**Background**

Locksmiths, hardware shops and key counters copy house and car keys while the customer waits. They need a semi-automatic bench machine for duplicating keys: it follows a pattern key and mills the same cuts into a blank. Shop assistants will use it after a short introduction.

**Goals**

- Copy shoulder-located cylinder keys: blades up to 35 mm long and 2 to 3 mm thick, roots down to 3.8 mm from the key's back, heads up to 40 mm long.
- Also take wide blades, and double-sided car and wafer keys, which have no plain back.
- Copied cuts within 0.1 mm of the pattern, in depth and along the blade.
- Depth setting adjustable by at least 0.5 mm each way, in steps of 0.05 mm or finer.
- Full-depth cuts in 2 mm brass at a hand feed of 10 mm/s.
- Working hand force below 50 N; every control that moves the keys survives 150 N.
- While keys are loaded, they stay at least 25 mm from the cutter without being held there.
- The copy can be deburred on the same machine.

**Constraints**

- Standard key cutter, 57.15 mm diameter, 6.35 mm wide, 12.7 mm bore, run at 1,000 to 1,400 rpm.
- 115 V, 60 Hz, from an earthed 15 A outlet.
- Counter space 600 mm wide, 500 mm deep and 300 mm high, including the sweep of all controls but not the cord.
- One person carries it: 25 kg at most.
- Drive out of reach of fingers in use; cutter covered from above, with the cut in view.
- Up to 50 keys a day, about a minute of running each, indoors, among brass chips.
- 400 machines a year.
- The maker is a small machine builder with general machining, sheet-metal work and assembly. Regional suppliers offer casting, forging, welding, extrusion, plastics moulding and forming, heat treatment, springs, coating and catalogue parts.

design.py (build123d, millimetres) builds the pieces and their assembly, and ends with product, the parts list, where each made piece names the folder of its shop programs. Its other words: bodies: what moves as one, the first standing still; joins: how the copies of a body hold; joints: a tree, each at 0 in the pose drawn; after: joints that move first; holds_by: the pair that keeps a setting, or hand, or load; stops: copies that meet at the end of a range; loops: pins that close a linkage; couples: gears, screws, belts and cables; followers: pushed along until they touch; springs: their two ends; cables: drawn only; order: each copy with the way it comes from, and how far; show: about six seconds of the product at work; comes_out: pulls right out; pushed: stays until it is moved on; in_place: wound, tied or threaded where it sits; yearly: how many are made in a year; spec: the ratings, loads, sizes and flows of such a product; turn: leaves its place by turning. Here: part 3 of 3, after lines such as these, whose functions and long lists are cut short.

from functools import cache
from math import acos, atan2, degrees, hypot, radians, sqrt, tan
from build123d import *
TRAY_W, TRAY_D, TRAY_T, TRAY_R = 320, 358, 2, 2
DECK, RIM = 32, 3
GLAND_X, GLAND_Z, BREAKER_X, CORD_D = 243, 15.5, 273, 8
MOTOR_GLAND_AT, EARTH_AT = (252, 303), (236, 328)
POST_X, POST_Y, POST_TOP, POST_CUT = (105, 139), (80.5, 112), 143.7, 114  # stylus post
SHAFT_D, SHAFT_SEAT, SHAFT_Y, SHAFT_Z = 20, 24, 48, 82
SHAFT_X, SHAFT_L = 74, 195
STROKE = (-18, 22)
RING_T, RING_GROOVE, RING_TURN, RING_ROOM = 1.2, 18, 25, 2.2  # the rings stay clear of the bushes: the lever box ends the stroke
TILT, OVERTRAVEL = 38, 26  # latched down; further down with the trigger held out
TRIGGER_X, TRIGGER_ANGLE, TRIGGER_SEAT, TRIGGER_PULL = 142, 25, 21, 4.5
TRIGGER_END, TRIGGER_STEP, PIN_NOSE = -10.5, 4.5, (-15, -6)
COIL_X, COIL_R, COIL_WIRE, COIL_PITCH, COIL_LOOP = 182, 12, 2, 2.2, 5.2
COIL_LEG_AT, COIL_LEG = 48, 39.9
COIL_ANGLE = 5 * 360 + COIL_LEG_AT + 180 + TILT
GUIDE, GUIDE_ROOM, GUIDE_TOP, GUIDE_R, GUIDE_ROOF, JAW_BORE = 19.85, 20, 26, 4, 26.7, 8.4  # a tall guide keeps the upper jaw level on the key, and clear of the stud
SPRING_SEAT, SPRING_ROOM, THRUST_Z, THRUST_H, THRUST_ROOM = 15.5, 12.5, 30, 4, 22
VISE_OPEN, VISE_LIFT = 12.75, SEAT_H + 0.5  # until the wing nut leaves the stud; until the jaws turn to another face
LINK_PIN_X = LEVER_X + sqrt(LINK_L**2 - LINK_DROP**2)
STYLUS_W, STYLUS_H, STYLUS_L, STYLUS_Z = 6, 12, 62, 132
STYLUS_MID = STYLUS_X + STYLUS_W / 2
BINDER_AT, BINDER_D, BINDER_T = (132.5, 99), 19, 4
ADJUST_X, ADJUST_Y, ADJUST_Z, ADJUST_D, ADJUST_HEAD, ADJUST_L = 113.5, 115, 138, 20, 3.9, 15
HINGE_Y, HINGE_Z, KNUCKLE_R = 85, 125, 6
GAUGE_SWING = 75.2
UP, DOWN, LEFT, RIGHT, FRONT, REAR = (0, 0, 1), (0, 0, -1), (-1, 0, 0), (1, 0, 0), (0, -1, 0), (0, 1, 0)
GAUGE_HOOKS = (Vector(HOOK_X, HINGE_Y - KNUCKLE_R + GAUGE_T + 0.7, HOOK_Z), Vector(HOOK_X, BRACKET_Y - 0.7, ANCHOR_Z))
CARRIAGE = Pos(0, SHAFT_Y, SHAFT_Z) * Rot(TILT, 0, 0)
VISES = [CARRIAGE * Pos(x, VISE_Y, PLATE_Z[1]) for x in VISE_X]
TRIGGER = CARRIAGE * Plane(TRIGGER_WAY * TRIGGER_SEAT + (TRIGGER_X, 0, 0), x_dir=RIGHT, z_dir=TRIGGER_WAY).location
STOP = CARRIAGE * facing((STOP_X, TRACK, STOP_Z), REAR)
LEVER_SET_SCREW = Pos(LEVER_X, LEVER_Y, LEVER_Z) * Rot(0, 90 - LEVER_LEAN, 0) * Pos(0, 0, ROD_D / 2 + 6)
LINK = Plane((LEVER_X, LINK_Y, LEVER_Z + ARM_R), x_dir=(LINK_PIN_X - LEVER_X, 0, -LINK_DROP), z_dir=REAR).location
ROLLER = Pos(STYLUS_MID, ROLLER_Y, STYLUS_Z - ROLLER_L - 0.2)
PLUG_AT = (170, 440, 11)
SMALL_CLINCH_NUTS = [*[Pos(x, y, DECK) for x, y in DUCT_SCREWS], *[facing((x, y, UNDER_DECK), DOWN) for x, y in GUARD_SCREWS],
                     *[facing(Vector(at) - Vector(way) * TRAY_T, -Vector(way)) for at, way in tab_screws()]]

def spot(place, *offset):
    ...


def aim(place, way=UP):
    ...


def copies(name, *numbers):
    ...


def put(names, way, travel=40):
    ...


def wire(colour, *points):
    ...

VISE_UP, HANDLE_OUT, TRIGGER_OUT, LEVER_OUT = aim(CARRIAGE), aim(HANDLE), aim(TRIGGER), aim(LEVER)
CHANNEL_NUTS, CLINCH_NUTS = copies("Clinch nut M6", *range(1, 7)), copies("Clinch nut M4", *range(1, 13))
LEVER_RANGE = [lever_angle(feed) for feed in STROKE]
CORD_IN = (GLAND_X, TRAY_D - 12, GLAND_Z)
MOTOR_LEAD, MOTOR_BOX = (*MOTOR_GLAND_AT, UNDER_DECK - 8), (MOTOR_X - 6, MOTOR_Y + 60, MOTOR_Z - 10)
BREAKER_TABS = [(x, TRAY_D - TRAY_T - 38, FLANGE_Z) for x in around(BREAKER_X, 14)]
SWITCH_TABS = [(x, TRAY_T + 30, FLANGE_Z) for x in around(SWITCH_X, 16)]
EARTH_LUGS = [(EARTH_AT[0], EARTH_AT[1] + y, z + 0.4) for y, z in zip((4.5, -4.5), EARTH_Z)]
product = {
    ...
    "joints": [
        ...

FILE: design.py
        {"name": "link", "type": "hinge", "on": "lever", "moves": "link", "at": spot(LINK), "axis": REAR},
        {"name": "feed", "type": "slide", "on": "frame", "moves": "shaft", "at": (SHAFT_X, SHAFT_Y, SHAFT_Z), "axis": RIGHT, "range": STROKE},
        {"name": "swing", "type": "hinge", "on": "shaft", "moves": "carriage", "at": spot(CARRIAGE, COIL_X, 0, 0), "axis": LEFT, "range": [-OVERTRAVEL, TILT], "after": {"trigger": TRIGGER_PULL}, "holds_by": ["Trigger pin-1", "Carriage shaft-1"]},
        {"name": "trigger", "type": "slide", "on": "carriage", "moves": "trigger", "at": spot(TRIGGER), "axis": TRIGGER_OUT, "range": [0, TRIGGER_PULL]},
        *[{"name": f"wing nut {n}", "type": "screw", "on": "carriage", "moves": f"wing nut {n}", "at": spot(vise), "axis": VISE_UP, "pitch": 1.25, "range": [0, 360 * VISE_OPEN / 1.25], "comes_out": True} for n, vise in enumerate(VISES, 1)],

        # A lifted vise turns freely, and drops on its square seat at every quarter turn
        *[{"name": f"vise {n}", "type": "turn-slide", "on": "carriage", "moves": f"vise {n}", "at": spot(vise), "axis": VISE_UP, "range": {"slide": [0, VISE_LIFT], "turn": [0, 360]},
           "after": {f"wing nut {n}": 360 * VISE_LIFT / 1.25, f"vise {n}.slide": VISE_LIFT}, "holds_by": [f"Lower jaw-{n}", "Carriage-1"]} for n, vise in enumerate(VISES, 1)],
        *[{"name": f"jaw {n}", "type": "slide", "on": f"vise {n}", "moves": f"jaw {n}", "at": spot(vise), "axis": VISE_UP, "range": [0, VISE_OPEN]} for n, vise in enumerate(VISES, 1)],

        {"name": "gauge", "type": "hinge", "on": "frame", "moves": "gauge", "at": (STYLUS_MID, HINGE_Y, HINGE_Z), "axis": RIGHT, "range": [0, GAUGE_SWING]},
        {"name": "binder", "type": "screw", "on": "frame", "moves": "binder", "at": (*BINDER_AT, POST_TOP), "axis": UP, "pitch": 0.8, "range": [0, 15 * 360], "comes_out": True},

        # The binding washer tilts by 0.3 mm, to bear on stylus and post; it is drawn level
        {"name": "binding washer", "type": "hinge", "on": "frame", "moves": "binding washer", "at": (*BINDER_AT, POST_TOP), "axis": UP, "after": {"binder": 180}},
        {"name": "adjuster", "type": "screw", "on": "frame", "moves": "adjuster", "at": (ADJUST_X, ADJUST_Y, ADJUST_Z), "axis": REAR, "pitch": 0.7, "range": [-720, 720], "after": {"binder": 180}},
        {"name": "stylus", "type": "slide", "on": "frame", "moves": "stylus", "at": (STYLUS_MID, ADJUST_Y, STYLUS_Z), "axis": REAR, "range": [-1.45, 1.45], "after": {"binder": 180}, "holds_by": ["Binding washer-1", "Stylus-1"]},
        {"name": "roller", "type": "hinge", "on": "stylus", "moves": "roller", "at": spot(ROLLER), "axis": UP},
    ],
    "loops": [{"between": ["link", "shaft"], "at": (LINK_PIN_X, SHAFT_Y, SHAFT_Z), "axis": REAR}],
    "couples": [{"follows": "cutter", "drive": "motor", "between": ["Cutter pulley-1", "Motor pulley-1"], "belt": "Belt-1"}],
    "followers": [*[{"joint": f"jaw {n}", "between": [f"Thrust bearing-{n}", f"Wing insert-{n}"], "toward": 1} for n in (1, 2)], {"joint": "stylus", "between": ["Stylus-1", "Adjusting screw-1"], "pushed": True}],
    "stops": [
        *[{"joint": "lever", "at": end, "between": ["Torque arm-1", "Lever box-1"]} for end in LEVER_RANGE],
        {"joint": "swing", "at": TILT, "between": ["Stop screw-1", "Main base-1"]},
        {"joint": "swing", "at": -OVERTRAVEL, "between": ["Handle ball-1", "Sub-base-1"]},
        *[{"joint": f"vise {n}.slide", "at": 0, "between": [f"Lower jaw-{n}", "Carriage-1"]} for n in (1, 2)],
        {"joint": "trigger", "at": 0, "between": ["Trigger knob-1", "Trigger body-1"]},
        {"joint": "trigger", "at": TRIGGER_PULL, "between": ["Trigger pin-1", "Trigger body-1"]},
        {"joint": "gauge", "at": 0, "between": ["Hinge block-1", "Stop pin-1"]},
        {"joint": "gauge", "at": GAUGE_SWING, "between": ["Key gauge-1", "Lower jaw-1"]},
    ],
    "springs": [
        {"copy": "Carriage spring-1", "from": ["shaft", spot(CARRIAGE * Pos(COIL_X, 0, 0) * Rot(180 - TILT, 0, 0), 0, COIL_R, -COIL_LOOP)],
         "to": ["carriage", spot(CARRIAGE * Pos(COIL_X, 0, 0) * Rot(COIL_LEG_AT, 0, 0), COIL_LOOP + COIL_PITCH * COIL_ANGLE / 360, COIL_R, COIL_LEG)]},
        {"copy": "Trigger spring-1", "from": ["trigger", spot(TRIGGER, 0, 0, PIN_NOSE[1])], "to": ["carriage", spot(TRIGGER, 0, 0, TRIGGER_STEP)]},
        *[{"copy": f"Jaw spring-{n}", "from": [f"vise {n}", spot(vise, 0, 0, SPRING_SEAT)], "to": [f"jaw {n}", spot(vise, 0, 0, GUIDE_ROOF)]} for n, vise in enumerate(VISES, 1)],
        {"copy": "Gauge spring-1", "from": ["gauge", GAUGE_HOOKS[0]], "to": ["frame", GAUGE_HOOKS[1]]},
    ],
    "cables": [
        {"d": CORD_D, "finish": "black rubber", "through": [["frame", PLUG_AT, FRONT], ["frame", (GLAND_X, TRAY_D + 27, GLAND_Z), FRONT], ["frame", CORD_IN, FRONT]]},
        wire("black", (CORD_IN, FRONT), ((BREAKER_X - 17, TRAY_D - 42, 10), FRONT), (BREAKER_TABS[0], REAR)),  # live, to the breaker
        wire("black", (BREAKER_TABS[1], FRONT), (SWITCH_TABS[1], FRONT)),  # breaker to switch
        wire("black", (SWITCH_TABS[0], REAR), ((MOTOR_GLAND_AT[0], MOTOR_GLAND_AT[1] - 25, 12), REAR), (MOTOR_LEAD, UP)),  # switch to motor
        wire("white", (CORD_IN, FRONT), ((MOTOR_GLAND_AT[0] - 3, MOTOR_GLAND_AT[1] + 15, 12), FRONT), (MOTOR_LEAD, UP)),  # neutral
        wire("green", (CORD_IN, FRONT), (EARTH_LUGS[0], FRONT)),  # earth, under a nut of its own
        wire("green", (EARTH_LUGS[1], FRONT), ((MOTOR_GLAND_AT[0] - 10, MOTOR_GLAND_AT[1], 14), RIGHT), (MOTOR_LEAD, UP)),
        {"d": CORD_D, "finish": "black rubber", "through": [["frame", MOTOR_LEAD, UP], ["frame", (*MOTOR_GLAND_AT, DECK + 35), UP], ["frame", MOTOR_BOX, FRONT]]},
    ],
    "order": [
        put("Sub-base-1", UP), *[put(name, aim(place), 10) for name, place in zip(CLINCH_NUTS, SMALL_CLINCH_NUTS)],
        put("Earth lock washer-3", UP), put("Earth stud-1", UP), put("Earth nut-3", DOWN),
        {"group": "channel", "steps": [put("Channel-1", UP), put(CHANNEL_NUTS, DOWN)]}, put("@channel", DOWN), put(copies("Channel bolt", 1, 2), UP),
        put(copies("Foot spacer", 1, 2, 3, 4), DOWN), put(copies("Foot screw", 1, 2, 3), UP), put(copies("Foot", 1, 2, 3, 4), DOWN),
        {"group": "base", "steps": [
            put("Main base-1", UP),
            put(["Spindle bush-1", "Left carriage bush-1"], LEFT), put(["Spindle bush-2", "Right carriage bush-1"], RIGHT), put("Oil cup-1", UP), put("Stop pin-1", LEFT),
            put("Cutter shaft-1", RIGHT, 80),
            *[{"put": [name], "path": [(-25, 0, 0), (0, 0, 60)]} for name in ("Cutter spacer-2", "Spacing shim-1", "Cutter-1", "Cutter spacer-1", "Cutter nut-1")],
            *[put(name, RIGHT, 80) for name in ("Bearing washer-1", "Spindle wave washer-1", "Bearing washer-2", "Cutter pulley-1")], put("Set screw-1", UP), put("Set screw-2", FRONT),
            {"group": "carriage", "steps": [
                put("Carriage-1", UP),
                *[put(copies(name, 1, 2), VISE_UP, 60) for name in ("Vise stud", "Lower jaw", "Jaw spring", "Upper jaw", "Thrust bearing")],
                *[step for n in (1, 2) for step in ({"group": f"wing {n}", "steps": [put(f"Wing insert-{n}", UP), put(f"Wing nut-{n}", VISE_UP)]}, put(f"@wing {n}", VISE_UP))],
                put("Carriage spring-1", aim(CARRIAGE, REAR), 60),
                {"group": "stop", "steps": [put("Stop screw-1", UP), put("Stop nut-1", -aim(STOP))]}, put("@stop", aim(STOP))]},
            put("@carriage", VISE_UP, 120),
            put("Carriage shaft-1", LEFT, 220), put(copies("Crescent ring", 1, 2), Vector(FRONT).rotate(Axis.X, RING_TURN)),
            put("Spring screw-1", FRONT, 60),  # the spring's loop is pulled round with a hook while it goes in
            {"group": "trigger", "steps": [put("Trigger body-1", UP), put("Trigger spring-1", -TRIGGER_OUT), put("Trigger pin-1", -TRIGGER_OUT), put("Trigger knob-1", TRIGGER_OUT)]},
            put("@trigger", TRIGGER_OUT), put("Carriage handle-1", HANDLE_OUT), put("Handle ball-1", HANDLE_OUT),
            put("Spring bracket-1", REAR), put(copies("Bracket screw", 1, 2), REAR), put("Adjusting screw-1", REAR),
            {"group": "stylus", "steps": [put("Stylus-1", UP), put("Guide roller-1", DOWN), put("Roller bush-1", DOWN), put("Roller screw-1", DOWN)]},
            put("@stylus", UP), put("Binding washer-1", UP), put("Binding screw-1", UP),
            {"group": "gauge", "steps": [put("Key gauge-1", UP), put(copies("Hinge block", 1, 2), REAR), put(copies("Gauge screw", 1, 2), REAR)]},
            {"put": ["@gauge"], "path": [(0, -5, 0), (0, 0, 60)]}, put("Gauge dowel-1", LEFT, 60), put(copies("Hinge set screw", 1, 2), DOWN, 5), put("Gauge spring-1", UP)]},
        put("@base", UP),
        put(copies("Base washer", 1, 2), UP, 10), put(copies("Base screw", 1, 2), UP, 20), put(copies("Base nut", 1, 2), DOWN), put(copies("Base bolt", 1, 2, 3), DOWN),
        {"group": "lever box", "steps": [
            put("Lever box-1", UP), put("Front lever bush-1", FRONT), put("Rear lever bush-1", REAR), put("Lever wave washer-1", FRONT),
            {"group": "crank", "steps": [put("Torque arm-1", UP), put("Link-1", REAR), put("Link screw-1", FRONT)]},
            {"put": ["@crank"], "path": [(0, 0, -8), (0, 4, 0), (0, 0, -80)]}, put("Lever shaft-1", FRONT, 60), put("Arm screw-1", DOWN, 60),
            put("Cover plate-1", UP), put(copies("Cover screw", 1, 2), UP), put("Cover plate-2", REAR), put(copies("Cover screw", 3, 4), REAR)]},
        put("@lever box", LEFT, 100), put(copies("Box screw", 1, 2, 3, 4), UP), put(copies("Box nut", 1, 2, 3), DOWN), put("Link pin-1", FRONT, 60),
        {"group": "motor", "steps": [put(["Motor-1", "Motor shaft-1"], UP), put("Motor pulley-1", RIGHT), put("Set screw-3", UP)]},
        put("@motor", UP, 160), put(copies("Motor bolt", 1, 2, 3, 4), UP, 13),
        {"put": ["Belt-1"], "in_place": "wound"},  # it is laid over the pulleys, and tensioned by sliding the motor on its slots
        put("Inner belt guard-1", UP, 160), put("Outer belt guard-1", RIGHT, 60), put(copies("Guard washer", 1, 2, 3, 4), UP, 10), put(copies("Guard screw", 1, 2, 3, 4), UP, 15),
        *[put(name, RIGHT) for name in ("Brush-1", "Brush washer-1", "Brush screw-1")],
        put(["Switch-1", "Rocker-1"], REAR), put(copies("Switch screw", 1, 2), FRONT),
        put("Circuit breaker-1", FRONT, 20), put("Breaker nut-1", REAR), put("Cable gland-1", REAR), put("Gland nut-1", FRONT, 12), put("Cable gland-2", UP), put("Gland nut-2", DOWN), put("Plug-1", UP),
        *[put(f"Earth {name}-{n}", DOWN) for n in (1, 2) for name in ("terminal", "lock washer", "nut")],
        put("Electrical cover-1", DOWN), put(copies("Electrical cover washer", 1, 2, 3, 4), DOWN), put(copies("Electrical cover screw", 1, 2, 3, 4), DOWN),
        {"group": "hood", "steps": [put("Hood-1", UP), put("Shield-1", UP), put(copies("Shield washer", 1, 2), UP), put(copies("Shield screw", 1, 2), UP), put(copies("Shield washer", 3, 4), DOWN), put(copies("Shield nut", 1, 2), DOWN)]},
        # The hood's screws are started through their spacers, and tightened when its slotted tabs have dropped over them; they are listed after it
        put("Hood spacer-1", LEFT), put("Hood spacer-2", FRONT), put(copies("Hood spacer", 3, 4), REAR),
        put("@hood", UP, 220), put("Hood screw-1", LEFT), put("Hood screw-2", FRONT), put(copies("Hood screw", 3, 4), REAR),
        put("Feed lever-1", LEVER_OUT), put("Lever set screw-1", aim(LEVER_SET_SCREW), 15), put("Lever ball-1", LEVER_OUT),
    ],
    "show": [
        {"move": {"wing nut 1": 540, "wing nut 2": 540, "lever": -50}, "seconds": 0.7},
        {"move": {"gauge": 70}, "seconds": 0.5},
        {"move": {"wing nut 1": 0, "wing nut 2": 0, "gauge": 0}, "seconds": 0.7},
        {"move": {"switch": 20, "trigger": TRIGGER_PULL, "lever": 45}, "seconds": 0.6},
        {"move": {"swing": TILT - 1, "motor": 720}, "seconds": 0.7, "steady": True},
        {"move": {"lever": -50, "motor": 2160}, "seconds": 1.4, "steady": True},
        {"move": {"lever": 0, "motor": 2880}, "seconds": 0.7, "steady": True},
        {"move": {"swing": 0, "motor": 3240}, "seconds": 0.5},
        {"move": {"trigger": 0, "switch": 0}, "seconds": 0.3},
    ],
    "spec": {
        "volts": 115, "watts": 186, "grams": 21600,
        "work": [{"drive": "lever", "by": "hand", "out": "feed", "travel": 40, "newtons": 50}],
        # A hand's full force on either ball, and the motor's rated torque at the cutter
        "loads": [{"joint": "lever", "newtons": 150}, {"joint": "swing", "newtons": 150}, {"joint": "cutter", "newton_metres": 1.6}],
    },
}
